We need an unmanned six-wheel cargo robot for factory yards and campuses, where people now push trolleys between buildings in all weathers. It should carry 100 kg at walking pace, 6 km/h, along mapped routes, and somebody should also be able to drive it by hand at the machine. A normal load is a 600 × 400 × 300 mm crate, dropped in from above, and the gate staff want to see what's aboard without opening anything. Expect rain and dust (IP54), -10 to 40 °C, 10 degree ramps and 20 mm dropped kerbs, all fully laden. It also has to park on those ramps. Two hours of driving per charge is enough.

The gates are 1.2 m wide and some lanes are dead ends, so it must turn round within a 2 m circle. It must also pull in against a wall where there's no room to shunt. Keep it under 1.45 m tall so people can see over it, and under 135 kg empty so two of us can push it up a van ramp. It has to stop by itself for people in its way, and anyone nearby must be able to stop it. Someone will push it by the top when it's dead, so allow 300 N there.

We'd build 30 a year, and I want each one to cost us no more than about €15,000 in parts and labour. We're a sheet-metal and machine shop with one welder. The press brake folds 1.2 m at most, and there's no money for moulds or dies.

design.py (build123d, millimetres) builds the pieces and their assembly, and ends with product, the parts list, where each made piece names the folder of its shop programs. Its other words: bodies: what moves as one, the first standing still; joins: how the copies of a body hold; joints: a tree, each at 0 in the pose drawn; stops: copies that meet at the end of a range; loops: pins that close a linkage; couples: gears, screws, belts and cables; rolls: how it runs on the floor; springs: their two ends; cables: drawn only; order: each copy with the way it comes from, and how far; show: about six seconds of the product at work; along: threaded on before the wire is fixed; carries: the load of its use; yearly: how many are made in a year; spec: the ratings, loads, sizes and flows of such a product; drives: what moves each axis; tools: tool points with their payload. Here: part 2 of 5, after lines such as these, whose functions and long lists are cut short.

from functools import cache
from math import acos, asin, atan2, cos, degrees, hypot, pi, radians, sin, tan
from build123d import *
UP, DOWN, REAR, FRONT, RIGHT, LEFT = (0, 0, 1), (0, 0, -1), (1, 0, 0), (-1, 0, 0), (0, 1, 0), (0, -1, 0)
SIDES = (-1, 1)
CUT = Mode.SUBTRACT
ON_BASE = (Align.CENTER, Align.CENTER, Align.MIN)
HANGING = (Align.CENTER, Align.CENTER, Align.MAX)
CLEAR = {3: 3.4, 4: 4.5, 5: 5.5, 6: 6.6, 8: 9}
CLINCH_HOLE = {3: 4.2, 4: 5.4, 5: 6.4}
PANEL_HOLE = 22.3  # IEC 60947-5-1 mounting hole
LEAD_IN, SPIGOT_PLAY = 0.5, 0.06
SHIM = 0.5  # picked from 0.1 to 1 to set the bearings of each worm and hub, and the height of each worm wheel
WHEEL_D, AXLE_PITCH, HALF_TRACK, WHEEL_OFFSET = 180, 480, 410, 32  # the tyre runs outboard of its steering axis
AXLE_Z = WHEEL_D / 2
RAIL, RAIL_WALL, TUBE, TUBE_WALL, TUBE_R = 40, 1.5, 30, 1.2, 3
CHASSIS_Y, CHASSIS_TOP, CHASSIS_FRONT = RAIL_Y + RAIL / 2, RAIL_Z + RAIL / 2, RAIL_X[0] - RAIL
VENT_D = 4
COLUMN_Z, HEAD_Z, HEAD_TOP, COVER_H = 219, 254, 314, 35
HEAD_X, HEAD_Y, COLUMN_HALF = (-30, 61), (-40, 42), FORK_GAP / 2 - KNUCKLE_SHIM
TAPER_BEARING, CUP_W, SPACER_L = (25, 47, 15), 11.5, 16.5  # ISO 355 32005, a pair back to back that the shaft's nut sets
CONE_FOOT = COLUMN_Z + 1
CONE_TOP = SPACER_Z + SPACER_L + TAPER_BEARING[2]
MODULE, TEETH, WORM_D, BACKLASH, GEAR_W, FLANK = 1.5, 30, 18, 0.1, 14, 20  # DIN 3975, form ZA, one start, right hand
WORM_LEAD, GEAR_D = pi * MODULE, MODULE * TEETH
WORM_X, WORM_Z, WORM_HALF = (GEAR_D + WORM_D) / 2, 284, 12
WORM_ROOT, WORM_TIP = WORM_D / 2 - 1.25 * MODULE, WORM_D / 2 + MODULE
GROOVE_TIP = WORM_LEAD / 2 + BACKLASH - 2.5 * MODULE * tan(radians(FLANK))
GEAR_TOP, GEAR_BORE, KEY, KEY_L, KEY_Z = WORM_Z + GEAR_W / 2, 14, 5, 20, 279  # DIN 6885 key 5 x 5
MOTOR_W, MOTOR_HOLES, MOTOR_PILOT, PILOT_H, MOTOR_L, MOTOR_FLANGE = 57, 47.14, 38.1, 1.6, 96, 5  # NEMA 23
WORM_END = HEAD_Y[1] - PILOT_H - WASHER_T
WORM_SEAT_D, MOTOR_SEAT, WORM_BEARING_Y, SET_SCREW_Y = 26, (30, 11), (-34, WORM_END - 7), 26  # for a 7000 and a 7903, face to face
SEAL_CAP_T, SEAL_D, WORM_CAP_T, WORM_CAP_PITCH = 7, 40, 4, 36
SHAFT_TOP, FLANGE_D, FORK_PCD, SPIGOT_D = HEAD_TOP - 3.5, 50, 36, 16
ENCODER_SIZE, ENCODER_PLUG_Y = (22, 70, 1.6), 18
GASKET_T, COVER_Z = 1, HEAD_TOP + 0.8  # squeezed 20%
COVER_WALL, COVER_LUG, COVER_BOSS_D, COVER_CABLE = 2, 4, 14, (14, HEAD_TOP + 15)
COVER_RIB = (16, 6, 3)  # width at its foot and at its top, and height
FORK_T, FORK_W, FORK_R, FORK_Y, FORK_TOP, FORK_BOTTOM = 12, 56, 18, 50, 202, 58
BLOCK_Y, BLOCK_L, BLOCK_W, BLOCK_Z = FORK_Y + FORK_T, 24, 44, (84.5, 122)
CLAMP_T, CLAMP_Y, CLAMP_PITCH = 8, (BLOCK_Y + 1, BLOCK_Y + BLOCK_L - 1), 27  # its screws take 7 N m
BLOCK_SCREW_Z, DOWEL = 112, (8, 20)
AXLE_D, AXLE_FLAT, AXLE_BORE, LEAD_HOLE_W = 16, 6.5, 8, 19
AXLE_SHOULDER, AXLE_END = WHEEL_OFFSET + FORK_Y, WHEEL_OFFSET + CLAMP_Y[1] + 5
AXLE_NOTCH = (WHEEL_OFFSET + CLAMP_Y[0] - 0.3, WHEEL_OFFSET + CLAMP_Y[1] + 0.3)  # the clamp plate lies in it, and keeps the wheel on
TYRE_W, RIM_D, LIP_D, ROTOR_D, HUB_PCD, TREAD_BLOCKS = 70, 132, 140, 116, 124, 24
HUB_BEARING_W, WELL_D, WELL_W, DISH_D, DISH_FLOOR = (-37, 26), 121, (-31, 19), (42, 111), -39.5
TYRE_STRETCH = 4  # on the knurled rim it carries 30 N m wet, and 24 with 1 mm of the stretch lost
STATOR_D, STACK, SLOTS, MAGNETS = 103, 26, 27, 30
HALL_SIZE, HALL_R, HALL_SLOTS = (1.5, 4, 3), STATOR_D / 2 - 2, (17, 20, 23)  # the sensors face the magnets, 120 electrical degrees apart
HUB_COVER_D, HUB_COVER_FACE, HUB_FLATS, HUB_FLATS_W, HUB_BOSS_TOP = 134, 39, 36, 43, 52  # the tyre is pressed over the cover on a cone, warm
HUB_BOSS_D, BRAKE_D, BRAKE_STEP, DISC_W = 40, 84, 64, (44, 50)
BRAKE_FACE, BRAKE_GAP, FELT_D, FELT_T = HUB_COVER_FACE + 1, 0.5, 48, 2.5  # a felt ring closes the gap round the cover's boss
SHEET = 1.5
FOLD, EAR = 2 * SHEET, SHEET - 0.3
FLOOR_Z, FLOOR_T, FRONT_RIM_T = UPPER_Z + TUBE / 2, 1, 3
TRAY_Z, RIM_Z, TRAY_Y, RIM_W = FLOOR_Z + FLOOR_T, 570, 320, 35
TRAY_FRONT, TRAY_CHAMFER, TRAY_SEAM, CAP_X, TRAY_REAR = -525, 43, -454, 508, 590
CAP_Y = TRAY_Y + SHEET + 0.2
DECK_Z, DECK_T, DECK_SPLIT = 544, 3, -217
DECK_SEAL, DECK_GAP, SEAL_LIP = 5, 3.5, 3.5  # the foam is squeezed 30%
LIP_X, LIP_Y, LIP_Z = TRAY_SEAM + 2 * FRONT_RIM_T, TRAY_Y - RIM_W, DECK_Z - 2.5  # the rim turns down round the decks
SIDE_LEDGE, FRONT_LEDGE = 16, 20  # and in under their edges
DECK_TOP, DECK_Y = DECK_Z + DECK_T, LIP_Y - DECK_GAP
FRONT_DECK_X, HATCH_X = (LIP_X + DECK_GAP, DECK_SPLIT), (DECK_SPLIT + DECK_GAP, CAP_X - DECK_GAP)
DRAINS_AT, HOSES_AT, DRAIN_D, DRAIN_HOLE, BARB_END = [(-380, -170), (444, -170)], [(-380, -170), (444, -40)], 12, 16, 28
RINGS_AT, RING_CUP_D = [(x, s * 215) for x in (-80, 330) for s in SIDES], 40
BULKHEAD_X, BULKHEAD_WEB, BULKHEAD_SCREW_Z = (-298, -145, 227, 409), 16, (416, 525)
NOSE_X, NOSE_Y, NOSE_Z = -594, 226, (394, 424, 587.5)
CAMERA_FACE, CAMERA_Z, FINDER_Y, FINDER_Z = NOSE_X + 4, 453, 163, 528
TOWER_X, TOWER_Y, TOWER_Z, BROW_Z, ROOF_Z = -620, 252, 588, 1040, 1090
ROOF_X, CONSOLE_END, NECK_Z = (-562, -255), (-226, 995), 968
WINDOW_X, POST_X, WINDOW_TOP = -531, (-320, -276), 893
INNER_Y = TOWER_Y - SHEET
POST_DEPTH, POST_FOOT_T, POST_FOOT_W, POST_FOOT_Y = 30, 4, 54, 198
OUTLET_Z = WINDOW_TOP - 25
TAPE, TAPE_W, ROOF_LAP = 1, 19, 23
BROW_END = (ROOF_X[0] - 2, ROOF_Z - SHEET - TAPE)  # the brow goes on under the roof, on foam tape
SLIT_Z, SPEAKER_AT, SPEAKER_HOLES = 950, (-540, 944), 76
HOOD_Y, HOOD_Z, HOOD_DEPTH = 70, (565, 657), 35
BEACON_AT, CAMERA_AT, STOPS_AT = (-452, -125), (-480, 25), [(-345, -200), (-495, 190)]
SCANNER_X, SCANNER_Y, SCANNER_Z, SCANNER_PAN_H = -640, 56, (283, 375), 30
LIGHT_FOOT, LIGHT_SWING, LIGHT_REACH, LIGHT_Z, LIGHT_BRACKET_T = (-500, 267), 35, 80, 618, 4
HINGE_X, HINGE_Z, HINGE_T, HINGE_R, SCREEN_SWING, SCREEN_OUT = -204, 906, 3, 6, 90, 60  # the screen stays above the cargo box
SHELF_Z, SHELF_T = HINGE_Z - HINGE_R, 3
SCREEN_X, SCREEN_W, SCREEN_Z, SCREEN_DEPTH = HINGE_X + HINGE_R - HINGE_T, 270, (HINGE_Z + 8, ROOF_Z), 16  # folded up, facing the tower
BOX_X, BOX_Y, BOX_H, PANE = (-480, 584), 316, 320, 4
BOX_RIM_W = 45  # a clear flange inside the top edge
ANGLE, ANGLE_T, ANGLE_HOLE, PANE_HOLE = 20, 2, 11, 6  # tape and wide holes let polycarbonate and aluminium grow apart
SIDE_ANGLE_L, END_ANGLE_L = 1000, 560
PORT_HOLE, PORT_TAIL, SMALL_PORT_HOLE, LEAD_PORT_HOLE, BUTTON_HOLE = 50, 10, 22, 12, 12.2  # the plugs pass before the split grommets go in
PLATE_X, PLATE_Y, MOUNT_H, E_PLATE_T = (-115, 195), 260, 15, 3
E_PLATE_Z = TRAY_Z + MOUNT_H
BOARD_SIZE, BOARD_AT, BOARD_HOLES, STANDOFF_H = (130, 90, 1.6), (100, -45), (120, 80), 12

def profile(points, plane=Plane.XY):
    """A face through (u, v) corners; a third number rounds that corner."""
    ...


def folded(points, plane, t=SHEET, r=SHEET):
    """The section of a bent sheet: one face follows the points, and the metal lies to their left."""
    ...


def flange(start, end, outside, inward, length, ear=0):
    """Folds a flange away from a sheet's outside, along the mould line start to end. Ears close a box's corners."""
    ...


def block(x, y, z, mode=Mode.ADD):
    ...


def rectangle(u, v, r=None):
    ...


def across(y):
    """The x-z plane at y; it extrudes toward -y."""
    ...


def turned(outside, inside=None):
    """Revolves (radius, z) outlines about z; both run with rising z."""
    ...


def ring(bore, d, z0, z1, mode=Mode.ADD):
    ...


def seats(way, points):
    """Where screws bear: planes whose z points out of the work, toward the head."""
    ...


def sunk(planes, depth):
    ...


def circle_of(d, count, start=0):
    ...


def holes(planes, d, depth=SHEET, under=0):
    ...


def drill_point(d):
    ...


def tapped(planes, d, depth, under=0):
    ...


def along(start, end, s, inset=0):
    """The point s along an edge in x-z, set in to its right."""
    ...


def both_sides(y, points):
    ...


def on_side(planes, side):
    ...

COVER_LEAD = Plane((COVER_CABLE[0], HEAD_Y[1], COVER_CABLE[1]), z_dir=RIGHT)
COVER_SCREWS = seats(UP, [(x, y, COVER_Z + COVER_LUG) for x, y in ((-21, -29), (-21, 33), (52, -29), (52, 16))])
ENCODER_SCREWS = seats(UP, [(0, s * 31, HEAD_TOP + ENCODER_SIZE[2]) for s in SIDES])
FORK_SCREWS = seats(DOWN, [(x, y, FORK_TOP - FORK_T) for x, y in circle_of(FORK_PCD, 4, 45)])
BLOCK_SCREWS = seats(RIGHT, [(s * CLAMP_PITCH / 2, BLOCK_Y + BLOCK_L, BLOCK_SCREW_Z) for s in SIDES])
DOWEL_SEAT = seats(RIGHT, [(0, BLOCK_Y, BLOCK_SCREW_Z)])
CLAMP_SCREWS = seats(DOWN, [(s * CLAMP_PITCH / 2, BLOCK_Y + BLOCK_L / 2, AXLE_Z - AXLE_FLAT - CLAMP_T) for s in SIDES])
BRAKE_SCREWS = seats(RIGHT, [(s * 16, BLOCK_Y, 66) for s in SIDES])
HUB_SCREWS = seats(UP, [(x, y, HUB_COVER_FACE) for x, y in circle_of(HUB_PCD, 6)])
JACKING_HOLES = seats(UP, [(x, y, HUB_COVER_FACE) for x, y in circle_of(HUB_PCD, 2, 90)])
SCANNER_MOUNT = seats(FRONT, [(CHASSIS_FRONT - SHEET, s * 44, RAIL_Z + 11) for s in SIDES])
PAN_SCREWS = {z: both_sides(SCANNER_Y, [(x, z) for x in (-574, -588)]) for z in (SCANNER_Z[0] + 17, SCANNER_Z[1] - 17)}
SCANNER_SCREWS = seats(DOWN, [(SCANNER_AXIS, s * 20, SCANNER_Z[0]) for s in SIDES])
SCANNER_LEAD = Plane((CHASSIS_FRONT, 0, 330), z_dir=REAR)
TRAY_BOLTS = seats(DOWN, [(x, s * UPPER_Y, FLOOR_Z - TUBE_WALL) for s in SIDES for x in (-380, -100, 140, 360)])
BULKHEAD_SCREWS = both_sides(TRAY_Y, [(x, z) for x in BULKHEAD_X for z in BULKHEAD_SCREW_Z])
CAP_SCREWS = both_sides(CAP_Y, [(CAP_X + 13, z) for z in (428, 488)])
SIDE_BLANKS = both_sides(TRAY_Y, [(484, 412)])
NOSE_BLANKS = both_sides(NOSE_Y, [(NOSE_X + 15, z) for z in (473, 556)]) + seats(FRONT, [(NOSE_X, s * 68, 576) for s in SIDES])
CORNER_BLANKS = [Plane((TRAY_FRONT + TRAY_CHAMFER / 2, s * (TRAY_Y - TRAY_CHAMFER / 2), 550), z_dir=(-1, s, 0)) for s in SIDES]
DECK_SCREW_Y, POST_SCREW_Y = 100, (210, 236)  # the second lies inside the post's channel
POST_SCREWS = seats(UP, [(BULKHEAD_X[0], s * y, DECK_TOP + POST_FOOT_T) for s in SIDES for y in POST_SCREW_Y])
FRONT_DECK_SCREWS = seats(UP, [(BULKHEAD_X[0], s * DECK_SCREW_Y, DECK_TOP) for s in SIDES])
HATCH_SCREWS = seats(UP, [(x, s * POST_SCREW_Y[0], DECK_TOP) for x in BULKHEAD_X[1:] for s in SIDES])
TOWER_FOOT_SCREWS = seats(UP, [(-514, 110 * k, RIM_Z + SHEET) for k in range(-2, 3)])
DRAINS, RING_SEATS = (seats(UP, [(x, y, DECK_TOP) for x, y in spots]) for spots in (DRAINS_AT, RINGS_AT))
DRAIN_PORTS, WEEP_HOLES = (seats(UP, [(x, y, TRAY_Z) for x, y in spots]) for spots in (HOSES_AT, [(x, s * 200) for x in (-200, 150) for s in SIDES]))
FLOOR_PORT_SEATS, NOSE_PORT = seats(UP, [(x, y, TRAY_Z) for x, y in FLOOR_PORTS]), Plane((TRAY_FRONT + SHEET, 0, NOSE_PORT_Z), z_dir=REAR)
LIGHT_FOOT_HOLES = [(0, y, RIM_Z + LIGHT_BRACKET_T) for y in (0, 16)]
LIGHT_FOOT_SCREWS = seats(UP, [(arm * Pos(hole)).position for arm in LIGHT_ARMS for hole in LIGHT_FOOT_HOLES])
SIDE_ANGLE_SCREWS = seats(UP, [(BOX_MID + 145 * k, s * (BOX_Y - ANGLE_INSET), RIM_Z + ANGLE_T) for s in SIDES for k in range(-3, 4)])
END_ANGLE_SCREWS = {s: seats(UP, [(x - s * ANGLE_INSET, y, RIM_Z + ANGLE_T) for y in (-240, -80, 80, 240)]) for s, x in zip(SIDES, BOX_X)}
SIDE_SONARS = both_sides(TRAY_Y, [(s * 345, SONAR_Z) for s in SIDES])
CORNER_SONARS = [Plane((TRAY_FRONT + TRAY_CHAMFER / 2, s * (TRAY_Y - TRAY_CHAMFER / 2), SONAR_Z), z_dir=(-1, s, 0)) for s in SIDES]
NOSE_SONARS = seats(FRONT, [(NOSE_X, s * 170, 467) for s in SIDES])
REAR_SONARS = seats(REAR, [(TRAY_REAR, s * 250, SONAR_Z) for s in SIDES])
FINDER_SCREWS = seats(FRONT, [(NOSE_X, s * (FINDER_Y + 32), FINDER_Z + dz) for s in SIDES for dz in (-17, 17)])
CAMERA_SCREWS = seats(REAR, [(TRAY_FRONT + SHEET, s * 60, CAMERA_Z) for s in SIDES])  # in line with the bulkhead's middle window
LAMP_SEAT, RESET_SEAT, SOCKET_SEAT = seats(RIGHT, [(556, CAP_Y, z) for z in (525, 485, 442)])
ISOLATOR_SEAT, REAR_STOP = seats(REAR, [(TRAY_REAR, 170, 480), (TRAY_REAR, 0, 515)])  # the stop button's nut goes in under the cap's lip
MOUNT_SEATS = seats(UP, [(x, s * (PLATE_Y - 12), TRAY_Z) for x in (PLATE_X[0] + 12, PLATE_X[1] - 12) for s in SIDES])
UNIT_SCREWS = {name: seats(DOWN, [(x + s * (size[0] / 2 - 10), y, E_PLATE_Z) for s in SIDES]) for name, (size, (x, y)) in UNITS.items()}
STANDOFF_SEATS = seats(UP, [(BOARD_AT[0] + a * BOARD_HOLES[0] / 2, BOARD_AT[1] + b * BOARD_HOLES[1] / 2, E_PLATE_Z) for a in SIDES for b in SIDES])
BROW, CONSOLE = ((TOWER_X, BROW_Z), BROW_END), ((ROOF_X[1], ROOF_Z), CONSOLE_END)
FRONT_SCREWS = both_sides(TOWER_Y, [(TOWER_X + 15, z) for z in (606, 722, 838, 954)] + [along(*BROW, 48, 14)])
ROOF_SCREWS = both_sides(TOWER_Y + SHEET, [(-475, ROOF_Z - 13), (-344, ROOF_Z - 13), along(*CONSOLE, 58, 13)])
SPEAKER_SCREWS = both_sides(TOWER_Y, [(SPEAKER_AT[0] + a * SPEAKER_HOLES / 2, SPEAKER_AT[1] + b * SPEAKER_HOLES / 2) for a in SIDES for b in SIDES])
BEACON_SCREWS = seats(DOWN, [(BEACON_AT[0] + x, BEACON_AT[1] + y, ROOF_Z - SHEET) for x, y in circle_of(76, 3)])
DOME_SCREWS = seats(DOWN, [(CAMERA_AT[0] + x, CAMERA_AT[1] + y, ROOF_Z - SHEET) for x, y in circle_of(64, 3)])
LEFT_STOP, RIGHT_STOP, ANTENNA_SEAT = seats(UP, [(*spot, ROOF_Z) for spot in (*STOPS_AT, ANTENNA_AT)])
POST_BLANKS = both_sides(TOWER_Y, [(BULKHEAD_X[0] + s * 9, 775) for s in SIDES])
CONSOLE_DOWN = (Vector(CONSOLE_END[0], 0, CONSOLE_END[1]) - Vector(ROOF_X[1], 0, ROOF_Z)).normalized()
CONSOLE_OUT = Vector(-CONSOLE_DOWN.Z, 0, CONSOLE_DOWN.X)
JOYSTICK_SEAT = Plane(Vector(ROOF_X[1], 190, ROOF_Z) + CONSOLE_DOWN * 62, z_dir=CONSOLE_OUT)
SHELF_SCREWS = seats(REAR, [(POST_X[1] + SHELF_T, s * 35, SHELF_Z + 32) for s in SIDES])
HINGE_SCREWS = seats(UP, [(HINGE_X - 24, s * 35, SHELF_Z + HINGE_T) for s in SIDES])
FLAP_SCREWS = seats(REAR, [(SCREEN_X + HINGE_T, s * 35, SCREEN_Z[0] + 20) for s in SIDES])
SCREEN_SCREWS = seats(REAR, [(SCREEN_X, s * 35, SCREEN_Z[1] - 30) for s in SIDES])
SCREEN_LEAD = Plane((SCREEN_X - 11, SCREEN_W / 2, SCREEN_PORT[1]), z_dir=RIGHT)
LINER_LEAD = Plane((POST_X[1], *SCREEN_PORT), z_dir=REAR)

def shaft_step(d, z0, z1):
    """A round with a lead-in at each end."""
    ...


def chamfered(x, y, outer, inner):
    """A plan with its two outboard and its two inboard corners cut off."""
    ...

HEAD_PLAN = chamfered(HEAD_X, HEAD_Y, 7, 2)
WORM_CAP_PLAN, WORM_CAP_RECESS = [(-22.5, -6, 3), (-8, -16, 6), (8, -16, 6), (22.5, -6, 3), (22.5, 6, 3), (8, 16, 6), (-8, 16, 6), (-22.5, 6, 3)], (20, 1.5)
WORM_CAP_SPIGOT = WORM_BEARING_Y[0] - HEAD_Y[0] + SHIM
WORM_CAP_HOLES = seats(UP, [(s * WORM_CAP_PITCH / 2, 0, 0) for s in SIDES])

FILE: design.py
@cache
def make_worm_cap():
    with BuildPart() as part:
        extrude(profile(WORM_CAP_PLAN), -WORM_CAP_T)
        ring(0, WORM_SEAT_D - SPIGOT_PLAY, 0, WORM_CAP_SPIGOT)
        chamfer(part.faces().sort_by(Axis.Z)[-1].edges(), 0.3)
        holes(seats(UP, [(0, 0, WORM_CAP_SPIGOT)]), *WORM_CAP_RECESS)
        holes(WORM_CAP_HOLES, CLEAR[4], WORM_CAP_T)
    return part.part


@cache
def make_worm_shim():
    with BuildPart() as part:
        extrude(profile(WORM_CAP_PLAN), -SHIM)
        holes([Plane.XY], WORM_SEAT_D + 0.4, SHIM)
        holes(WORM_CAP_HOLES, CLEAR[4], SHIM)
    return part.part


def inside_head(wall, z):
    return profile(chamfered((HEAD_X[0] + wall, HEAD_X[1] - wall), (HEAD_Y[0] + wall, HEAD_Y[1] - wall), 6, 2), Plane.XY.offset(z))


@cache
def make_head_gasket():
    pads = seats(DOWN, [(p.origin.X, p.origin.Y, HEAD_TOP) for p in COVER_SCREWS])
    with BuildPart() as part:
        extrude(profile(HEAD_PLAN, Plane.XY.offset(HEAD_TOP)), GASKET_T)
        extrude(inside_head(4, HEAD_TOP), GASKET_T, mode=CUT)
        with Locations(*pads):
            Cylinder(COVER_BOSS_D / 2 + 0.5, GASKET_T, align=HANGING)
        holes(pads, CLEAR[4], GASKET_T)
    return part.part


@cache
def make_head_cover():
    with BuildPart() as part:
        extrude(profile(HEAD_PLAN, Plane.XY.offset(COVER_Z)), COVER_H)
        chamfer(part.faces().sort_by(Axis.Z)[-1].edges(), 1.5)
        foot, tip, high = COVER_RIB
        rib = [(WORM_X - foot / 2, COVER_Z), (WORM_X + foot / 2, COVER_Z), (WORM_X + tip / 2, COVER_Z + COVER_H - 2), (WORM_X - tip / 2, COVER_Z + COVER_H - 2)]
        extrude(profile(rib, across(HEAD_Y[0])), high)
        extrude(inside_head(COVER_WALL, COVER_Z), COVER_H - COVER_WALL, mode=CUT)
        with Locations(*sunk(COVER_SCREWS, COVER_LUG)):
            Cylinder(COVER_BOSS_D / 2, COVER_H - COVER_WALL, align=ON_BASE)
        holes(COVER_SCREWS, 8.5, COVER_H, under=-COVER_H)
        holes(COVER_SCREWS, CLEAR[4], COVER_LUG)
        holes([COVER_LEAD], LEAD_PORT_HOLE, COVER_WALL)
    return part.part


FLANGE_TOP, SHAFT_THREAD = COLUMN_Z - SEAL_CAP_T - 2, (GEAR_TOP + 1.5, GEAR_TOP + 16.5)
SHAFT_OUT = [
    (SPIGOT_D / 2 - 0.52, FORK_TOP - 5), (SPIGOT_D / 2 - 0.02, FORK_TOP - 4.5), (SPIGOT_D / 2 - 0.02, FORK_TOP), *shaft_step(FLANGE_D, FORK_TOP, FLANGE_TOP),
    (15, FLANGE_TOP), (15, CONE_FOOT - LEAD_IN), (14.7, CONE_FOOT),
    (12.495, CONE_FOOT), (12.495, CONE_TOP - 1.5), (12, CONE_TOP - 1),  # 25 h6: the load turns with the cones, which slide on by hand
    (GEAR_BORE / 2 - 0.01, CONE_TOP - 1), (GEAR_BORE / 2 - 0.01, GEAR_TOP - 1), (GEAR_BORE / 2 - 0.5, GEAR_TOP - 0.5),
    (5.2, GEAR_TOP - 0.5), (5.2, SHAFT_THREAD[0]), (6, SHAFT_THREAD[0]), (6, SHAFT_THREAD[1] - 1), (5, SHAFT_THREAD[1]),
    (4.5, SHAFT_THREAD[1]), (4.5, SHAFT_TOP)]
MAGNET_SEAT, SHAFT_BORE, SHAFT_BORE_END = (6.1, 2.5), 12, CONE_TOP - 10


@cache
def make_steering_shaft():
    with BuildPart() as part:
        turned(SHAFT_OUT, [(SHAFT_BORE / 2, FORK_TOP - 5), (SHAFT_BORE / 2, SHAFT_BORE_END), (0, SHAFT_BORE_END + drill_point(SHAFT_BORE)), (0, SHAFT_TOP)])
        holes(FORK_SCREWS, 6, FLANGE_TOP - FORK_TOP, under=FORK_T)
        holes(seats(UP, [(0, 0, SHAFT_TOP)]), *MAGNET_SEAT)
        with BuildSketch(Plane.YZ.offset(GEAR_BORE / 2 - 3)):
            with Locations((0, KEY_Z)):
                SlotOverall(KEY_L, KEY, rotation=90)
        extrude(amount=KEY, mode=CUT)
    return part.part


SPACER_OUT, SPACER_BORE = shaft_step(TAPER_BEARING[1] - 0.2, 0, SPACER_L), 41


@cache
def make_bearing_spacer():
    with BuildPart() as part:
        turned(SPACER_OUT, [(SPACER_BORE / 2, 0), (SPACER_BORE / 2, SPACER_L)])
    return part.part


GEAR_HUB, GEAR_HUB_D, GEAR_OUTSIDE = CONE_TOP + SHIM - WORM_Z, 30, GEAR_D + 3 * MODULE
KEYWAY_W, KEYWAY_TO = KEY + 0.05, GEAR_BORE / 2 + 2.3  # D10


def flank_angle(radius, z, side):
    """How far from its middle a tooth reaches at this radius and height before the worm's thread sweeps it away."""
    def room(turn):
        inward, onward = WORM_X - radius * cos(turn), radius * sin(turn)
        groove = WORM_LEAD / 4 + (min(hypot(inward, z), WORM_TIP + MODULE / 2) - WORM_D / 2) * tan(radians(FLANK))
        reached = hypot(inward, z) <= WORM_TIP + MODULE / 2
        return groove - side * (onward - GEAR_D / 2 * turn - WORM_LEAD * atan2(z, inward) / (2 * pi)) if reached else WORM_LEAD
    return side * min(room(radians(turn)) for turn in range(-40, 41)) / (GEAR_D / 2)


def gear_outline(z):
    """The teeth at one height; root and tip follow the throat round the worm."""
    throat = lambda reach: WORM_X - max(reach ** 2 - z ** 2, 0) ** 0.5
    root, tip = throat(WORM_TIP + MODULE / 4), min(throat(WORM_D / 2 - MODULE), GEAR_OUTSIDE / 2)
    left, right = ([(radius, flank_angle(radius, z, side)) for radius in (root, (root + tip) / 2, tip)] for side in SIDES)
    at = lambda k, radius, turn: Vector(radius * cos(2 * pi * k / TEETH + turn), radius * sin(2 * pi * k / TEETH + turn), z)
    edges = []
    for k in range(TEETH):
        rise, fall = [at(k, *spot) for spot in left], [at(k, *spot) for spot in right[::-1]]
        edges += [Edge.make_three_point_arc(*rise), Edge.make_line(rise[-1], fall[0]), Edge.make_three_point_arc(*fall), Edge.make_line(fall[-1], at(k + 1, *left[0]))]
    return Face(Wire(edges))


@cache
def make_worm_wheel():
    """A stock wheel, hobbed to its throat, so that it meets the worm along a line: 335 MPa at 15 N m by DIN 3996."""
    with BuildPart() as part:
        loft([gear_outline(GEAR_W * k / 4) for k in range(-2, 3)], ruled=True)
        ring(0, GEAR_HUB_D, GEAR_HUB, -GEAR_W / 2)
        holes(seats(UP, [(0, 0, GEAR_W / 2)]), GEAR_BORE, GEAR_W / 2 - GEAR_HUB)
        block((0, KEYWAY_TO), (-KEYWAY_W / 2, KEYWAY_W / 2), (GEAR_HUB, GEAR_W / 2), CUT)
    return part.part


@cache
def make_wheel_shim():
    """Between cone and hub; it brings the wheel's throat within 0.05 of the worm's axis, and is changed over the key."""
    with BuildPart() as part:
        with BuildSketch():
            Circle(GEAR_HUB_D / 2)
            Circle(GEAR_BORE / 2 + 0.1, mode=CUT)
            Rectangle(KEYWAY_TO + 0.2, KEY + 0.4, align=(Align.MIN, Align.CENTER), mode=CUT)
        extrude(amount=SHIM)
    return part.part


WORM_COLLAR, RUN_OUT_R = 19, 1
WORM_OUT = [
    (4.5, WORM_BEARING_Y[0]), (5.003, WORM_BEARING_Y[0] + LEAD_IN), (5.003, WORM_BEARING_Y[0] + 8), (6.9, WORM_BEARING_Y[0] + 8),
    (6.9, -WORM_HALF, 0.5), (WORM_TIP, -WORM_HALF), (WORM_TIP, WORM_HALF), (6.9, WORM_HALF, RUN_OUT_R), (6.9, WORM_COLLAR, RUN_OUT_R),
    (9.75, WORM_COLLAR), (9.75, WORM_BEARING_Y[1]), (8.503, WORM_BEARING_Y[1]), (8.503, WORM_END - LEAD_IN), (8, WORM_END)]
WORM_SOCKET, CENTRE_HOLE = (8, 19), 2
SET_SCREW_SEAT = Plane((0, -9.75, SET_SCREW_Y), z_dir=LEFT)


@cache
def make_worm():
    reach = WORM_TIP + 0.3
    wide = GROOVE_TIP / 2 + (reach - WORM_ROOT) * tan(radians(FLANK))
    groove = profile([(WORM_ROOT, -GROOVE_TIP / 2), (reach, -wide), (reach, wide), (WORM_ROOT, GROOVE_TIP / 2)], Plane.XZ)
    one_turn = Solid.sweep(groove, Edge.make_helix(WORM_LEAD, WORM_LEAD, WORM_D / 2), is_frenet=True)
    socket_r, floor = WORM_SOCKET[0] / 2, WORM_END - WORM_SOCKET[1]
    with BuildPart() as part:
        turned(WORM_OUT, [(CENTRE_HOLE * tan(radians(30)), WORM_BEARING_Y[0]), (0, WORM_BEARING_Y[0] + CENTRE_HOLE), (0, floor - drill_point(7.8)), (3.9, floor), (3.9, floor + 1), (socket_r, floor + 1), (socket_r, WORM_END)])
        for k in range(-3, 4):
            with Locations((0, 0, (k - 0.5) * WORM_LEAD)):
                add(one_turn, mode=CUT, clean=False)
        holes([SET_SCREW_SEAT], 4, 8)
    return part.part


@cache
def make_encoder_board():
    with BuildPart() as part:
        Box(*ENCODER_SIZE, align=ON_BASE)
        holes(seats(UP, [(0, p.origin.Y, ENCODER_SIZE[2]) for p in ENCODER_SCREWS]), 3.2, ENCODER_SIZE[2])
    return part.part


@cache
def make_steering_motor():
    """From the flange along z: stepper, then its encoder and driver."""
    corner = MOTOR_HOLES / 2
    with BuildPart() as part:
        extrude(profile(rectangle((-MOTOR_W / 2, MOTOR_W / 2), (-MOTOR_W / 2, MOTOR_W / 2), 4)), MOTOR_L)
        with Locations(*[(a * (corner + 4), b * (corner + 4), MOTOR_FLANGE) for a in SIDES for b in SIDES]):
            Box(19, 19, MOTOR_L, align=ON_BASE, mode=CUT)
        ring(8.06, MOTOR_PILOT, -PILOT_H, 0)
        holes(seats(UP, [(a * corner, b * corner, MOTOR_FLANGE) for a in SIDES for b in SIDES]), 5.2, MOTOR_FLANGE)
        holes(seats(DOWN, [(0, 0, 0)]), 8.06, 76)
        holes(seats(DOWN, [(0, 0, 10)]), 30.4, 56)
    return part.part


@cache
def make_steering_rotor():
    with BuildPart() as part:
        turned([(3.5, -21), (3.99, -20.5), (3.99, 10.2), (15, 10.2), (15, 65.8), (3.99, 65.8), (3.99, 75)])
        block((-4, 4), (-5, -3.5), (-21, -5), CUT)
    return part.part


@cache
def make_taper_cone():
    with BuildPart() as part:
        turned([(16.9, 0), (19.9, TAPER_BEARING[2])], [(TAPER_BEARING[0] / 2, 0), (TAPER_BEARING[0] / 2, TAPER_BEARING[2])])
    return part.part


@cache
def make_taper_cup():
    with BuildPart() as part:
        turned([(TAPER_BEARING[1] / 2, 0), (TAPER_BEARING[1] / 2, CUP_W)], [(16.95, 0), (19.25, CUP_W)])
    return part.part


@cache
def make_key():
    with BuildPart() as part:
        with BuildSketch(Plane.YZ):
            SlotOverall(KEY_L, KEY, rotation=90)
        extrude(amount=KEY)
    return part.part


# ---------------------------------------------------------------- fork and hub wheel

FORK_TAPS = sunk(BLOCK_SCREWS, BLOCK_L)
FORK_AXLE = seats(RIGHT, [(0, BLOCK_Y, AXLE_Z)])
FORK_PILOT = seats(UP, [(0, 0, FORK_TOP)])
COUNTERSINK_D = 13.44  # ISO 10642 M6


FORK_OUTLINE = [(FORK_Y, FORK_BOTTOM), (BLOCK_Y, FORK_BOTTOM), (BLOCK_Y, FORK_TOP, FORK_R + FORK_T), (-FLANGE_D / 2, FORK_TOP, 2),
                (-FLANGE_D / 2, FORK_TOP - FORK_T, 2), (FORK_Y, FORK_TOP - FORK_T, FORK_R)]


@cache
def make_fork():
    """It yields at 1280 N sideways on the tyre, at the inner pair of screws."""
    with BuildPart() as part:
        extrude(profile(FORK_OUTLINE, Plane.YZ), FORK_W / 2, both=True)
        holes(FORK_PILOT, SPIGOT_D, FORK_T)
        holes(FORK_AXLE, AXLE_D, FORK_T)
        holes(DOWEL_SEAT, DOWEL[0], FORK_T)
        holes(FORK_TAPS, 6, FORK_T)
        holes(BRAKE_SCREWS, CLEAR[4], FORK_T)
        with Locations(*FORK_SCREWS):
            CounterSinkHole(CLEAR[6] / 2, COUNTERSINK_D / 2, FORK_T, 90)
    return part.part


BLOCK_PLAN = [(-BLOCK_W / 2, BLOCK_Z[0]), (BLOCK_W / 2, BLOCK_Z[0]), (BLOCK_W / 2, BLOCK_Z[1], 8), (-BLOCK_W / 2, BLOCK_Z[1], 8)]
CLAMP_TAP = (6, 15, BLOCK_Z[0] - CLAMP_SCREWS[0].origin.Z)


@cache
def make_axle_block():
    with BuildPart() as part:
        extrude(profile(BLOCK_PLAN, across(BLOCK_Y + BLOCK_L)), BLOCK_L)
        holes(FORK_AXLE, AXLE_D, BLOCK_L, under=-BLOCK_L)
        holes(DOWEL_SEAT, DOWEL[0], BLOCK_L, under=-BLOCK_L)
        holes(BLOCK_SCREWS, CLEAR[6], BLOCK_L)
        tapped(CLAMP_SCREWS, *CLAMP_TAP)
    return part.part


@cache
def make_clamp_plate():
    with BuildPart() as part:
        extrude(profile(rectangle((-BLOCK_W / 2 - 1.5, BLOCK_W / 2 + 1.5), CLAMP_Y, 3), Plane.XY.offset(CLAMP_SCREWS[0].origin.Z)), CLAMP_T)
        holes(CLAMP_SCREWS, CLEAR[6], CLAMP_T)
    return part.part


OUTER_W, INNER_W = HUB_BEARING_W
SEAL_TRACK, AXLE_COLLAR = 19, 24
TRACK_R = SEAL_TRACK / 2 - 0.02  # the seal's track goes on as the brake's pilot, in a 19 H7 bore
AXLE_OUT = [  # both bearings slide on the still axle, 17 g6 and 20 g6
    (8, OUTER_W), (8.495, OUTER_W + LEAD_IN), (8.495, OUTER_W + 10), (9.5, OUTER_W + 10), (10.02, OUTER_W + 11), (10.02, STACK / 2),  # knurled; the stator is pressed on 0.04 tight
    (AXLE_COLLAR / 2, STACK / 2), (AXLE_COLLAR / 2, INNER_W - SHIM), (9.995, INNER_W - SHIM), (9.995, INNER_W + 9), (TRACK_R, INNER_W + 10),
    (TRACK_R, AXLE_SHOULDER - 0.3), (TRACK_R - 0.3, AXLE_SHOULDER),
    (AXLE_D / 2 - 0.02, AXLE_SHOULDER), (AXLE_D / 2 - 0.02, AXLE_END - LEAD_IN), (AXLE_D / 2 - 0.52, AXLE_END)]
LEAD_SEAT, LEAD_HOLE, LEAD_HOLE_L, LEAD_BUSH_L = Plane((0, -AXLE_COLLAR / 2, LEAD_HOLE_W), z_dir=LEFT), 7, AXLE_COLLAR / 2, 6
WHEEL_LEAD_D, BRAKE_LEAD_D, AXLE_BUSH_L = 6, 4, 12


@cache
def make_axle():
    with BuildPart() as part:
        turned(AXLE_OUT, [(AXLE_BORE / 2, OUTER_W), (AXLE_BORE / 2, AXLE_END)])
        block((-AXLE_D, AXLE_D), (AXLE_FLAT, AXLE_D), AXLE_NOTCH, CUT)
        holes([LEAD_SEAT], LEAD_HOLE, LEAD_HOLE_L)
    return part.part


RIM_END, HUB_SEAT = TYRE_W / 2, 17.49  # 35 N7 for a 6003
SHELL_OUT = [(24, -45), (56, -42.5), (62, -41), (63, -39), (LIP_D / 2 - 1, -39), (LIP_D / 2, -38), (LIP_D / 2, -RIM_END), (RIM_D / 2, -RIM_END), (RIM_D / 2, RIM_END - 1), (RIM_D / 2 - 1, RIM_END)]
SHELL_IN = [
    (13.5, OUTER_W - 2), (13.5, OUTER_W), (HUB_SEAT, OUTER_W), (HUB_SEAT, OUTER_W + 9.5), (18, OUTER_W + 10),
    (ROTOR_D / 2 - 2, OUTER_W + 10), (ROTOR_D / 2 - 2, -STACK / 2 - 1), (ROTOR_D / 2, -STACK / 2 - 1), (ROTOR_D / 2, RIM_END - LEAD_IN), (ROTOR_D / 2 + LEAD_IN, RIM_END)]
HUB_TAP = (4, 10, HUB_COVER_FACE - RIM_END)


@cache
def make_hub_shell():
    """The well's floor and the wide seat carry a straight knurl, which the tyre beds into; it is not drawn"""
    with BuildPart() as part:
        turned(SHELL_OUT, [(0, SHELL_OUT[0][1]), (0, SHELL_IN[0][1])] + SHELL_IN)
        ring(WELL_D, RIM_D + 2, *WELL_W, CUT)
        ring(*DISH_D, DISH_FLOOR, OUTER_W + 11, CUT)
        tapped(HUB_SCREWS, *HUB_TAP)
    return part.part


HUB_COVER_OUT = [
    (22, INNER_W), (23, INNER_W + 1), (23, RIM_END - 2), (ROTOR_D / 2 - 0.53, RIM_END - 2), (ROTOR_D / 2 - 0.03, RIM_END - 1.5), (ROTOR_D / 2 - 0.03, RIM_END),
    *shaft_step(HUB_COVER_D, RIM_END, HUB_COVER_FACE), (HUB_BOSS_D / 2, HUB_COVER_FACE), *shaft_step(HUB_BOSS_D, HUB_COVER_FACE, HUB_BOSS_TOP)[2:]]
HUB_COVER_IN = [(19, INNER_W), (18.49, INNER_W + LEAD_IN), (18.49, INNER_W + 9), (15, INNER_W + 9), (15, HUB_BOSS_TOP)]  # 37 N7 for a 6904


@cache
def make_hub_cover():
    with BuildPart() as part:
        turned(HUB_COVER_OUT, HUB_COVER_IN)
        for s in SIDES:
            block((-20, 20), (s * HUB_FLATS / 2, s * 21), (HUB_FLATS_W, HUB_BOSS_TOP), CUT)
        holes(HUB_SCREWS, CLEAR[4], HUB_COVER_FACE - RIM_END)
        holes(JACKING_HOLES, 4, HUB_COVER_FACE - RIM_END)
    return part.part


@cache
def make_tyre():
    """Its bore is drawn as moulded, before it is stretched on the rim; its rib lies in the rim's well."""
    r, half, bore = WHEEL_D / 2, TYRE_W / 2, RIM_D - TYRE_STRETCH
    grooves = [point for w in (-11, 11) for point in ((r, w - 1.5), (r - 3.5, w - 1.5), (r - 3.5, w + 1.5), (r, w + 1.5))]
    with BuildPart() as part:
        revolve(profile([(bore / 2, -half), (r, -half, 18), *grooves, (r, half, 18), (bore / 2, half)], Plane.XZ), Axis.Z)
        ring(WELL_D - TYRE_STRETCH, RIM_D + 2, *WELL_W)
        with PolarLocations(r, TREAD_BLOCKS, 180 / TREAD_BLOCKS):
            with Locations((0, 0, -26), (0, 0, 26)):
                Box(14, 5, 28, mode=CUT)
        with PolarLocations(r, TREAD_BLOCKS, 90 / TREAD_BLOCKS):
            Box(6, 4, 20, mode=CUT)
    return part.part


HALL_ANGLES = [(slot + 0.5) * 360 / SLOTS for slot in HALL_SLOTS]
HALL_SEATS = [Rot(0, 0, angle) * Pos(HALL_R + HALL_SIZE[0] / 2, 0, STACK / 2) for angle in HALL_ANGLES]  # notches in the slots' mouths


@cache
def make_hub_stator():
    with BuildPart() as part:
        turned([(15, -STACK / 2), (15, -4), (29, -4), (29, -STACK / 2), (35, -STACK / 2), (35, STACK / 2), (29, STACK / 2), (29, 4), (15, 4), (15, STACK / 2)], [(10, -STACK / 2), (10, STACK / 2)])
        with PolarLocations(41, SLOTS):
            Box(13, 7.6, STACK + 10)
        with PolarLocations(STATOR_D / 2 - 2.3, SLOTS):
            Box(4, 9.6, STACK)
        with Locations(*HALL_SEATS):
            with Locations((HALL_SIZE[0] / 2, 0, 0)):
                Box(2 * HALL_SIZE[0], *HALL_SIZE[1:], align=HANGING, mode=CUT)
    return part.part


@cache
def make_hall_board():
    with BuildPart() as part:
        revolve(profile(rectangle((36, HALL_R + HALL_SIZE[0]), (STACK / 2 + 5, STACK / 2 + 6.6)), Plane.XZ.rotated((0, 0, HALL_ANGLES[1] - 45))), Axis.Z, 90)
        with Locations(*HALL_SEATS):
            Box(*HALL_SIZE, align=HANGING)
            Box(0.5, 3, 5, align=ON_BASE)  # its legs
    return part.part


@cache
def make_magnet_ring():
    with BuildPart() as part:
        ring(ROTOR_D - 6, ROTOR_D - SPIGOT_PLAY, -STACK / 2 - 1, STACK / 2 + 1)
        with PolarLocations(STATOR_D / 2 + 2.2, MAGNETS):
            Box(3.4, 10, STACK)
    return part.part


@cache
def make_brake_disc():
    """It floats on the flats of the hub cover, inside the brake, whose maker sets the air gap."""
    with BuildPart() as part:
        ring(0, BRAKE_D - 10, *DISC_W)
        with BuildSketch(Plane.XY.offset(DISC_W[0])):
            Circle(HUB_BOSS_D / 2 + 0.1)
            Rectangle(41, HUB_FLATS + 0.1, mode=Mode.INTERSECT)
        extrude(amount=DISC_W[1] - DISC_W[0], mode=CUT)
    return part.part


BRAKE_TAPS = seats(UP, [(p.origin.X, AXLE_Z - p.origin.Z, AXLE_SHOULDER) for p in BRAKE_SCREWS])


@cache
def make_brake_body():
    """A closed can, centred on the axle by the bore of its rear step. Its lever latches the brake open by hand, and opens the switch beside it."""
    with BuildPart() as part:
        ring(SEAL_TRACK + 1, BRAKE_D, BRAKE_FACE, BRAKE_STEP)
        ring(SEAL_TRACK, BRAKE_D - 16, BRAKE_STEP, AXLE_SHOULDER)
        chamfer([e for e in part.edges().filter_by(GeomType.CIRCLE) if abs(e.radius - SEAL_TRACK / 2) < 0.01], 0.3)
        ring(0, HUB_BOSS_D + 2 * BRAKE_GAP, BRAKE_FACE, HUB_BOSS_TOP + 1.5, CUT)
        ring(0, FELT_D, BRAKE_FACE, BRAKE_FACE + FELT_T, CUT)
        ring(0, BRAKE_D - 6, DISC_W[0] - 0.15, DISC_W[1] + 0.15, CUT)
        extrude(profile([(30, -7), (76, -5, 4), (76, 5, 4), (30, 7)], Plane.XY.offset(BRAKE_STEP + 4)), 4)
        block((26, 48), (-17, -7), (BRAKE_STEP, BRAKE_STEP + 12))
        holes(BRAKE_TAPS, 4, 10)
    return part.part


# ---------------------------------------------------------------- tray

def tray_plan(inset, rear):
    x, y, c = TRAY_FRONT + inset, TRAY_Y - inset, TRAY_CHAMFER
    return [(rear, y), (x + c, y), (x, y - c), (x, c - y), (x + c, -y), (rear, -y)]


@cache
def make_tray_floor():
    with BuildPart() as part:
        extrude(profile(tray_plan(0.5, CAP_X + 10), Plane.XY.offset(FLOOR_Z)), FLOOR_T)
        holes(TRAY_BOLTS, CLEAR[5], under=TUBE_WALL)
        holes(MOUNT_SEATS, CLINCH_HOLE[5])
        holes(FLOOR_PORT_SEATS, PORT_HOLE)
        holes(DRAIN_PORTS, DRAIN_HOLE)
        holes(WEEP_HOLES, VENT_D)
    return part.part


def tray_side(side):
    y, end = TRAY_Y, CAP_X + FOLD - 0.5
    with BuildPart() as part:
        extrude(folded([(y - 44, TRAY_Z), (y, TRAY_Z), (y, RIM_Z), (LIP_Y, RIM_Z), (LIP_Y, LIP_Z), (LIP_Y - SIDE_LEDGE, LIP_Z)], Plane.YZ.offset(TRAY_SEAM)), end - TRAY_SEAM)
        block((TRAY_SEAM, LIP_X + FRONT_LEDGE + 0.5), (LIP_Y - SIDE_LEDGE, LIP_Y + SHEET), (LIP_Z - SHEET, LIP_Z + SHEET), CUT)
        block((CAP_X - 0.5, end), (LIP_Y - SIDE_LEDGE, LIP_Y + SHEET), (LIP_Z - SHEET, LIP_Z + SHEET), CUT)
        block((end, CAP_X + 26), (y - SHEET, y), (TRAY_Z + 25, RIM_Z - 70))
        holes(on_side(BULKHEAD_SCREWS, 1), CLEAR[5])
        holes(on_side(SIDE_SONARS, 1), PANEL_HOLE)
        holes(on_side(SIDE_BLANKS, 1), CLINCH_HOLE[4])
        holes(on_side(CAP_SCREWS, 1), CLINCH_HOLE[4], under=CAP_Y - y)
        holes(on_side(TRAY_BOLTS, 1), CLINCH_HOLE[5], under=TUBE_WALL + FLOOR_T)
        holes(on_side(SIDE_ANGLE_SCREWS, 1), CLINCH_HOLE[4], under=ANGLE_T)
        with BuildSketch(across(y)):
            with Locations(*[(x, z + 20) for x in BULKHEAD_X for z in BULKHEAD_SCREW_Z]):
                SlotOverall(18, 4, rotation=90)
        extrude(amount=SHEET, mode=CUT)
        if side < 0:
            mirror(about=Plane.XZ, mode=Mode.REPLACE)
    return part.part


@cache
def make_tray_side_left():
    return tray_side(-1)


@cache
def make_tray_side_right():
    return tray_side(1)

@cache
def make_tray_front():
    with BuildPart() as part:
        extrude(folded(tray_plan(0, TRAY_SEAM), Plane.XY.offset(TRAY_Z)), RIM_Z - FRONT_RIM_T - TRAY_Z)
        holes(CORNER_SONARS, PANEL_HOLE)
        holes(CORNER_BLANKS, CLINCH_HOLE[4])
        holes(CAMERA_SCREWS, CLEAR[4])
        holes([NOSE_PORT], PORT_HOLE)
    return part.part


@cache
def make_front_rim():
    t, half = FRONT_RIM_T, LIP_Y - 0.5
    with BuildPart() as part:
        extrude(profile(tray_plan(0, TRAY_SEAM), Plane.XY.offset(RIM_Z - t)), t)
        extrude(folded([(LIP_X + FRONT_LEDGE, LIP_Z), (LIP_X, LIP_Z), (LIP_X, RIM_Z), (TRAY_SEAM - 1, RIM_Z)], across(half), t, t), 2 * half)
        holes(TOWER_FOOT_SCREWS, CLINCH_HOLE[5], t, under=SHEET)
        holes(LIGHT_FOOT_SCREWS, CLINCH_HOLE[5], t, under=LIGHT_BRACKET_T)
        holes(END_ANGLE_SCREWS[-1], CLINCH_HOLE[4], t, under=ANGLE_T)
    return part.part


@cache
def make_nose():
    low, chin, top = NOSE_Z
    half = NOSE_Y - FOLD
    with BuildPart() as part:
        extrude(folded([(NOSE_X, top), (NOSE_X, chin), (TRAY_FRONT - 1.5, low)], across(half)), 2 * half)
        for s in SIDES:
            flange((NOSE_X, s * NOSE_Y, chin + FOLD), (NOSE_X, s * NOSE_Y, top), FRONT, (0, -s, 0), TRAY_FRONT - NOSE_X)
            cheek = [(NOSE_X + FOLD + 2, chin + FOLD), (NOSE_X + FOLD + 2, chin), (TRAY_FRONT, low + 2), (TRAY_FRONT, chin + FOLD)]
            extrude(profile(cheek, across(s * (NOSE_Y - SHEET / 2))), SHEET / 2, both=True)
        block((WINDOW_X - FOLD, TRAY_FRONT), (-NOSE_Y, NOSE_Y), (RIM_Z - SHEET, top), CUT)
        with BuildSketch(Plane.YZ.offset(NOSE_X)):
            with Locations((0, CAMERA_Z)):
                SlotOverall(264, 30)
            with Locations(*[(s * FINDER_Y, FINDER_Z) for s in SIDES]):
                RectangleRounded(20, 40, 4)
        extrude(amount=SHEET, mode=CUT)
        holes(NOSE_SONARS, PANEL_HOLE)
        holes(NOSE_BLANKS, CLINCH_HOLE[4])
        holes(FINDER_SCREWS, CLEAR[3])
    return part.part


@cache
def make_rear_cap():
    y, depth = CAP_Y - FOLD, TRAY_REAR - CAP_X
    with BuildPart() as part:
        block((TRAY_REAR - SHEET, TRAY_REAR), (-y, y), (TRAY_Z + FOLD, RIM_Z - FOLD))
        for s, z in zip(SIDES, (TRAY_Z, RIM_Z)):
            flange((TRAY_REAR, s * CAP_Y, TRAY_Z + FOLD), (TRAY_REAR, s * CAP_Y, RIM_Z - FOLD), REAR, (0, -s, 0), depth, ear=EAR)
            flange((TRAY_REAR, -y, z), (TRAY_REAR, y, z), REAR, (0, 0, -s), depth - FOLD, ear=EAR)
        flange((CAP_X, 0.5 - LIP_Y, RIM_Z), (CAP_X, LIP_Y - 0.5, RIM_Z), UP, REAR, RIM_Z - LIP_Z + SHEET)
        holes(CAP_SCREWS, CLEAR[4])
        holes([LAMP_SEAT, SOCKET_SEAT, ISOLATOR_SEAT, REAR_STOP, *REAR_SONARS], PANEL_HOLE)
        holes([RESET_SEAT], BUTTON_HOLE)
        holes(END_ANGLE_SCREWS[1], CLINCH_HOLE[4], under=ANGLE_T)
    return part.part


@cache
def make_bulkhead():
    x, y, low = -BULKHEAD_WEB, TRAY_Y - SHEET, TRAY_Z + 11
    seat, shoulder = LIP_Y - SIDE_LEDGE - 2, LIP_Z - SHEET  # the ledges lie on its shoulders
    half_web = [(262, TRAY_Z), (270, low), (y - FOLD, low), (y - FOLD, shoulder), (seat, shoulder), (seat, DECK_Z - FOLD)]
    with BuildPart() as part:
        extrude(profile(half_web + [(-u, z) for u, z in half_web[::-1]], Plane.YZ.offset(x)), SHEET)
        flange((x, -seat, DECK_Z), (x, seat, DECK_Z), FRONT, DOWN, 2 * BULKHEAD_WEB)
        for s in SIDES:
            flange((x, s * y, low), (x, s * y, shoulder), FRONT, (0, -s, 0), 28)
            block((x + 6, x + 28), (s * y, s * (y - SHEET)), (shoulder, RIM_Z - 10))  # shuts the upper slot of the tray's side
        for middle in (-200, 0, 200):
            extrude(profile(rectangle((middle - 85, middle + 85), (TRAY_Z + 26, DECK_Z - 26), 15), Plane.YZ.offset(x)), SHEET, mode=CUT)
        holes(both_sides(y, [(0, z) for z in BULKHEAD_SCREW_Z]), CLINCH_HOLE[5])
        holes(seats(UP, [(0, s * at, DECK_Z) for s in SIDES for at in (DECK_SCREW_Y, *POST_SCREW_Y)]), CLINCH_HOLE[5])
    return part.part


def deck(x, screws, drain, rings=()):
    with BuildPart() as part:
        extrude(profile(rectangle(x, (-DECK_Y, DECK_Y), 2), Plane.XY.offset(DECK_Z)), DECK_T)
        holes(screws, CLEAR[5], DECK_T + POST_FOOT_T)
        holes([drain], PANEL_HOLE, DECK_T)
        if rings:
            holes(rings, RING_CUP_D + 0.4, DECK_T)
    return part.part


@cache
def make_front_deck():
    return deck(FRONT_DECK_X, FRONT_DECK_SCREWS + POST_SCREWS, DRAINS[0])


@cache
def make_deck_hatch():
    return deck(HATCH_X, HATCH_SCREWS, DRAINS[1], RING_SEATS)


@cache
def make_deck_seal(x, open_end=False):
    """A foam channel over the deck's edge, mitred at the corners."""
    plan = lambda grown: ((x[0] - grown, x[1] + grown), (-DECK_Y - grown, DECK_Y + grown))
    z = (DECK_Z - SEAL_LIP, DECK_TOP + SEAL_LIP)
    with BuildPart() as part:
        block(*plan(DECK_SEAL), z)
        block(*plan(-SEAL_LIP), z, CUT)
        block(*plan(0), (DECK_Z, DECK_TOP), CUT)
        if open_end:
            block((x[1] - SEAL_LIP, x[1]), plan(-SEAL_LIP)[1], z, CUT)
            block((x[1], x[1] + DECK_SEAL), plan(DECK_SEAL)[1], z, CUT)
    return part.part


@cache
def make_electronics_plate():
    with BuildPart() as part:
        extrude(profile(rectangle(PLATE_X, (-PLATE_Y, PLATE_Y), 8), Plane.XY.offset(E_PLATE_Z)), E_PLATE_T)
        holes(MOUNT_SEATS, CLEAR[5], E_PLATE_T, under=-MOUNT_H - E_PLATE_T)
        holes(sum(UNIT_SCREWS.values(), []), CLEAR[4], E_PLATE_T)
        holes(STANDOFF_SEATS, CLINCH_HOLE[3], E_PLATE_T, under=-E_PLATE_T)
    return part.part


@cache
def make_controller_board():
    with BuildPart() as part:
        Box(*BOARD_SIZE, align=ON_BASE)
        with GridLocations(*BOARD_HOLES, 2, 2):
            Hole(1.6)
    return part.part


# ---------------------------------------------------------------- tower

@cache
def make_tower_side():
    top, foot = ROOF_Z - FOLD, DECK_TOP + 1
    outline = [(TOWER_X, TOWER_Z), (TOWER_X, BROW_Z), (BROW_END[0] - FOLD, top), (ROOF_X[1] - 3, top), along(*CONSOLE, 99, FOLD), (POST_X[1], NECK_Z), (POST_X[1], foot),
               (POST_X[0], foot), (POST_X[0], WINDOW_TOP, 2), (WINDOW_X, WINDOW_TOP, 2), (WINDOW_X, TOWER_Z)]
    grille = [(SPEAKER_AT[0] + x, TOWER_Y, SPEAKER_AT[1] + z) for k in range(6) for x, z in circle_of(15 * k, max(6 * k, 1))]
    with BuildPart() as part:
        extrude(profile(outline, across(TOWER_Y)), SHEET)
        holes(on_side(FRONT_SCREWS + SPEAKER_SCREWS + POST_BLANKS, 1), CLEAR[4])
        holes(on_side(ROOF_SCREWS, 1), CLINCH_HOLE[4], under=SHEET)
        holes(seats(RIGHT, grille), 4)
    return part.part


@cache
def make_tower_liner():
    """The back of the front post, the floor of the head and its rear wall, in one fold."""
    foot = RIM_Z + SHEET
    path = [(-494, foot), (WINDOW_X, foot), (WINDOW_X, WINDOW_TOP), (POST_X[1], WINDOW_TOP), (POST_X[1], NECK_Z), along(*CONSOLE, 99, FOLD)]
    with BuildPart() as part:
        extrude(folded(path, across(INNER_Y)), 2 * INNER_Y)
        holes(TOWER_FOOT_SCREWS, CLEAR[5])
        holes(SHELF_SCREWS, CLINCH_HOLE[4], under=SHELF_T)
        holes([LINER_LEAD], SMALL_PORT_HOLE)
        with BuildSketch(Plane.YZ.offset(WINDOW_X)):
            with Locations((0, OUTLET_Z)):
                SlotOverall(260, 8)
        extrude(amount=-SHEET, mode=CUT)
    return part.part


@cache
def make_tower_post():
    half, low, lip = (POST_X[1] - POST_X[0]) / 2, DECK_TOP + POST_FOOT_T, INNER_Y - POST_DEPTH
    with BuildPart() as part:
        extrude(folded([(half, lip), (half, INNER_Y), (-half, INNER_Y), (-half, lip)], Plane.XY.offset(low)), WINDOW_TOP - low)
        holes(seats(RIGHT, [(p.origin.X - BULKHEAD_X[0], INNER_Y, p.origin.Z) for p in on_side(POST_BLANKS, 1)]), CLINCH_HOLE[4])
    return part.part


@cache
def make_post_foot():
    """Welded to all three walls of the post, so that a push on the tower's head reaches the screws without bending a tab."""
    with BuildPart() as part:
        extrude(profile(rectangle((-POST_FOOT_W / 2, POST_FOOT_W / 2), (POST_FOOT_Y, INNER_Y), 3), Plane.XY.offset(DECK_TOP)), POST_FOOT_T)
        holes(seats(UP, [(0, y, DECK_TOP + POST_FOOT_T) for y in POST_SCREW_Y]), CLEAR[5], POST_FOOT_T)
    return part.part


@cache
def make_tower_front():
    half = INNER_Y - FOLD
    slope = (Vector(BROW_END[0], 0, BROW_END[1]) - Vector(TOWER_X, 0, BROW_Z)).normalized()
    with BuildPart() as part:
        extrude(folded([(BROW_END[0] + ROOF_LAP, BROW_END[1]), BROW_END, (TOWER_X, BROW_Z), (TOWER_X, TOWER_Z), (NOSE_X, TOWER_Z)], across(half)), 2 * half)
        for s in SIDES:
            brow = Vector(TOWER_X, s * INNER_Y, BROW_Z)
            flange(brow + slope * 3, brow + slope * 71, (-slope.Z, 0, slope.X), (0, -s, 0), 24)
            mitre = [along(*BROW, 3, FOLD), along(*BROW, 26, 25), along(*BROW, 2, 25)]
            extrude(profile(mitre, across(s * INNER_Y)), SHEET, both=True, mode=CUT)
            flange((TOWER_X, s * INNER_Y, TOWER_Z + FOLD + 1), (TOWER_X, s * INNER_Y, BROW_Z - 3), FRONT, (0, -s, 0), 26)
        holes(FRONT_SCREWS, CLINCH_HOLE[4], under=SHEET)
        with BuildSketch(Plane.YZ.offset(TOWER_X)):
            with Locations((0, SLIT_Z)):
                SlotOverall(420, 12)
            with Locations(*[(0, HOOD_Z[1] - drop) for drop in (18, 32, 46)]):  # air inlet under the hood
                SlotOverall(110, 6)
        extrude(amount=SHEET, mode=CUT)
    return part.part


@cache
def make_hood():
    x, half = TOWER_X - HOOD_DEPTH, HOOD_Y - FOLD
    with BuildPart() as part:
        block((x, x + SHEET), (-half, half), (HOOD_Z[0], HOOD_Z[1] - FOLD))
        flange((x, -half, HOOD_Z[1]), (x, half, HOOD_Z[1]), FRONT, DOWN, HOOD_DEPTH, ear=EAR)
        for s in SIDES:
            flange((x, s * HOOD_Y, HOOD_Z[0]), (x, s * HOOD_Y, HOOD_Z[1] - FOLD), FRONT, (0, -s, 0), HOOD_DEPTH)
    return part.part


@cache
def make_roof():
    y = TOWER_Y + SHEET
    with BuildPart() as part:
        extrude(folded([CONSOLE_END, (ROOF_X[1], ROOF_Z), (ROOF_X[0], ROOF_Z)], across(y - FOLD)), 2 * (y - FOLD))
        for s in SIDES:
            corner = Vector(ROOF_X[1], s * y, ROOF_Z)
            flange((ROOF_X[0] + 8, s * y, ROOF_Z), corner - Vector(FOLD, 0, 0), UP, (0, -s, 0), 22)
            flange(corner + CONSOLE_DOWN * 22, corner + CONSOLE_DOWN * 98, CONSOLE_OUT, (0, -s, 0), 22)
        holes(ROOF_SCREWS, CLEAR[4])
        holes(BEACON_SCREWS, CLEAR[5])
        holes(DOME_SCREWS, CLEAR[4])
        holes([LEFT_STOP, RIGHT_STOP, JOYSTICK_SEAT, ANTENNA_SEAT], PANEL_HOLE)
        holes(seats(UP, [(*BEACON_AT, ROOF_Z), (*CAMERA_AT, ROOF_Z)]), 20)
    return part.part


@cache
def make_screen_bracket():
    low = SHELF_Z - SHELF_T
    with BuildPart() as part:
        extrude(folded([(POST_X[1], SHELF_Z + 44), (POST_X[1], low), (HINGE_X - HINGE_R - 2, low)], across(50), SHELF_T, SHELF_T), 100)
        holes(SHELF_SCREWS, CLEAR[4], SHELF_T)
        holes(HINGE_SCREWS, CLINCH_HOLE[4], SHELF_T, under=HINGE_T)
    return part.part


@cache
def make_screen_tray():
    half, (low, high), lead = SCREEN_W / 2, SCREEN_Z, SCREEN_LEAD.origin
    with BuildPart() as part:
        block((SCREEN_X - SHEET, SCREEN_X), (FOLD - half, half - FOLD), (low + FOLD, high - FOLD))
        for s, z in zip(SIDES, SCREEN_Z):
            flange((SCREEN_X, s * half, low + FOLD), (SCREEN_X, s * half, high - FOLD), REAR, (0, -s, 0), SCREEN_DEPTH, ear=EAR)
            flange((SCREEN_X, FOLD - half, z), (SCREEN_X, half - FOLD, z), REAR, (0, 0, -s), SCREEN_DEPTH, ear=EAR)
        holes(sunk(FLAP_SCREWS, HINGE_T) + SCREEN_SCREWS, CLEAR[4])
        notch = rectangle((lead.X - SCREEN_DEPTH, lead.X + 3), (lead.Z - 6, lead.Z + 6), 2)  # the screen's leads are laid in from the rim
        extrude(profile(notch, across(half)), SHEET, mode=CUT)
    return part.part


@cache
def make_scanner_bracket():
    y, (low, high) = SCANNER_Y - SHEET, SCANNER_Z
    with BuildPart() as part:
        block((CHASSIS_FRONT - SHEET, CHASSIS_FRONT), (FOLD - y, y - FOLD), (low, FLOOR_Z + 8))
        for s in SIDES:
            flange((CHASSIS_FRONT, s * y, low + 3.5), (CHASSIS_FRONT, s * y, high - 5), REAR, (0, -s, 0), 38)
        holes(SCANNER_MOUNT, CLEAR[5])
        holes(sum(PAN_SCREWS.values(), []), CLINCH_HOLE[4], under=SHEET)
        holes([SCANNER_LEAD], SMALL_PORT_HOLE)
    return part.part


def scanner_pan(way):
    z, rear, half = SCANNER_Z[way > 0], CHASSIS_FRONT - 3, SCANNER_Y - FOLD
    with BuildPart() as part:
        block((SCANNER_X + FOLD, rear), (-half, half), (z, z - way * SHEET))
        flange((SCANNER_X, -half, z), (SCANNER_X, half, z), (0, 0, way), REAR, SCANNER_PAN_H, ear=EAR)
        for s in SIDES:
            flange((SCANNER_X + FOLD, s * SCANNER_Y, z), (rear, s * SCANNER_Y, z), (0, 0, way), (0, -s, 0), SCANNER_PAN_H)
        holes(list(PAN_SCREWS.values())[way > 0], CLEAR[4])
        if way < 0:
            holes(SCANNER_SCREWS, CLEAR[4])
    return part.part


@cache
def make_scanner_pan():
    return scanner_pan(-1)


@cache
def make_scanner_lid():
    return scanner_pan(1)


@cache
def make_light_bracket():
    t = LIGHT_BRACKET_T
    with BuildPart() as part:
        extrude(folded([(-8, RIM_Z), (42, RIM_Z), (42, LIGHT_Z - t), (LIGHT_REACH + 14, LIGHT_Z - t)], Plane.YZ.offset(-15), t, 2 * t), 30)
        holes(seats(UP, LIGHT_FOOT_HOLES), CLEAR[5], t)
        holes(seats(UP, [(0, LIGHT_REACH, LIGHT_Z)]), CLEAR[6], t)
    return part.part


# ---------------------------------------------------------------- cargo box

PANE_SCREW_X = {SIDE_ANGLE_L: [190 * (k - 2.5) for k in range(6)], END_ANGLE_L: [174 * (k - 1.5) for k in range(4)]}


def pane_screws(angle):
    """On the outside of a pane whose inner face is y = 0."""
    return seats(LEFT, [(x, -PANE, ANGLE_HOLE) for x in PANE_SCREW_X[angle]])


def pane(length, angle):
    with BuildPart() as part:
        with BuildSketch(Plane.XZ):
            Rectangle(length, BOX_H, align=(Align.CENTER, Align.MIN))
        extrude(amount=PANE)
        holes(pane_screws(angle), PANE_HOLE, PANE)
    return part.part


@cache
def make_box_side():
    return pane(BOX_X[1] - BOX_X[0], SIDE_ANGLE_L)


@cache
def make_box_end():
    return pane(2 * (BOX_Y - PANE), END_ANGLE_L)


def box_rim(length):
    with BuildPart() as part:
        Box(length, BOX_RIM_W, PANE, align=(Align.CENTER, Align.MIN, Align.MIN))
    return part.part
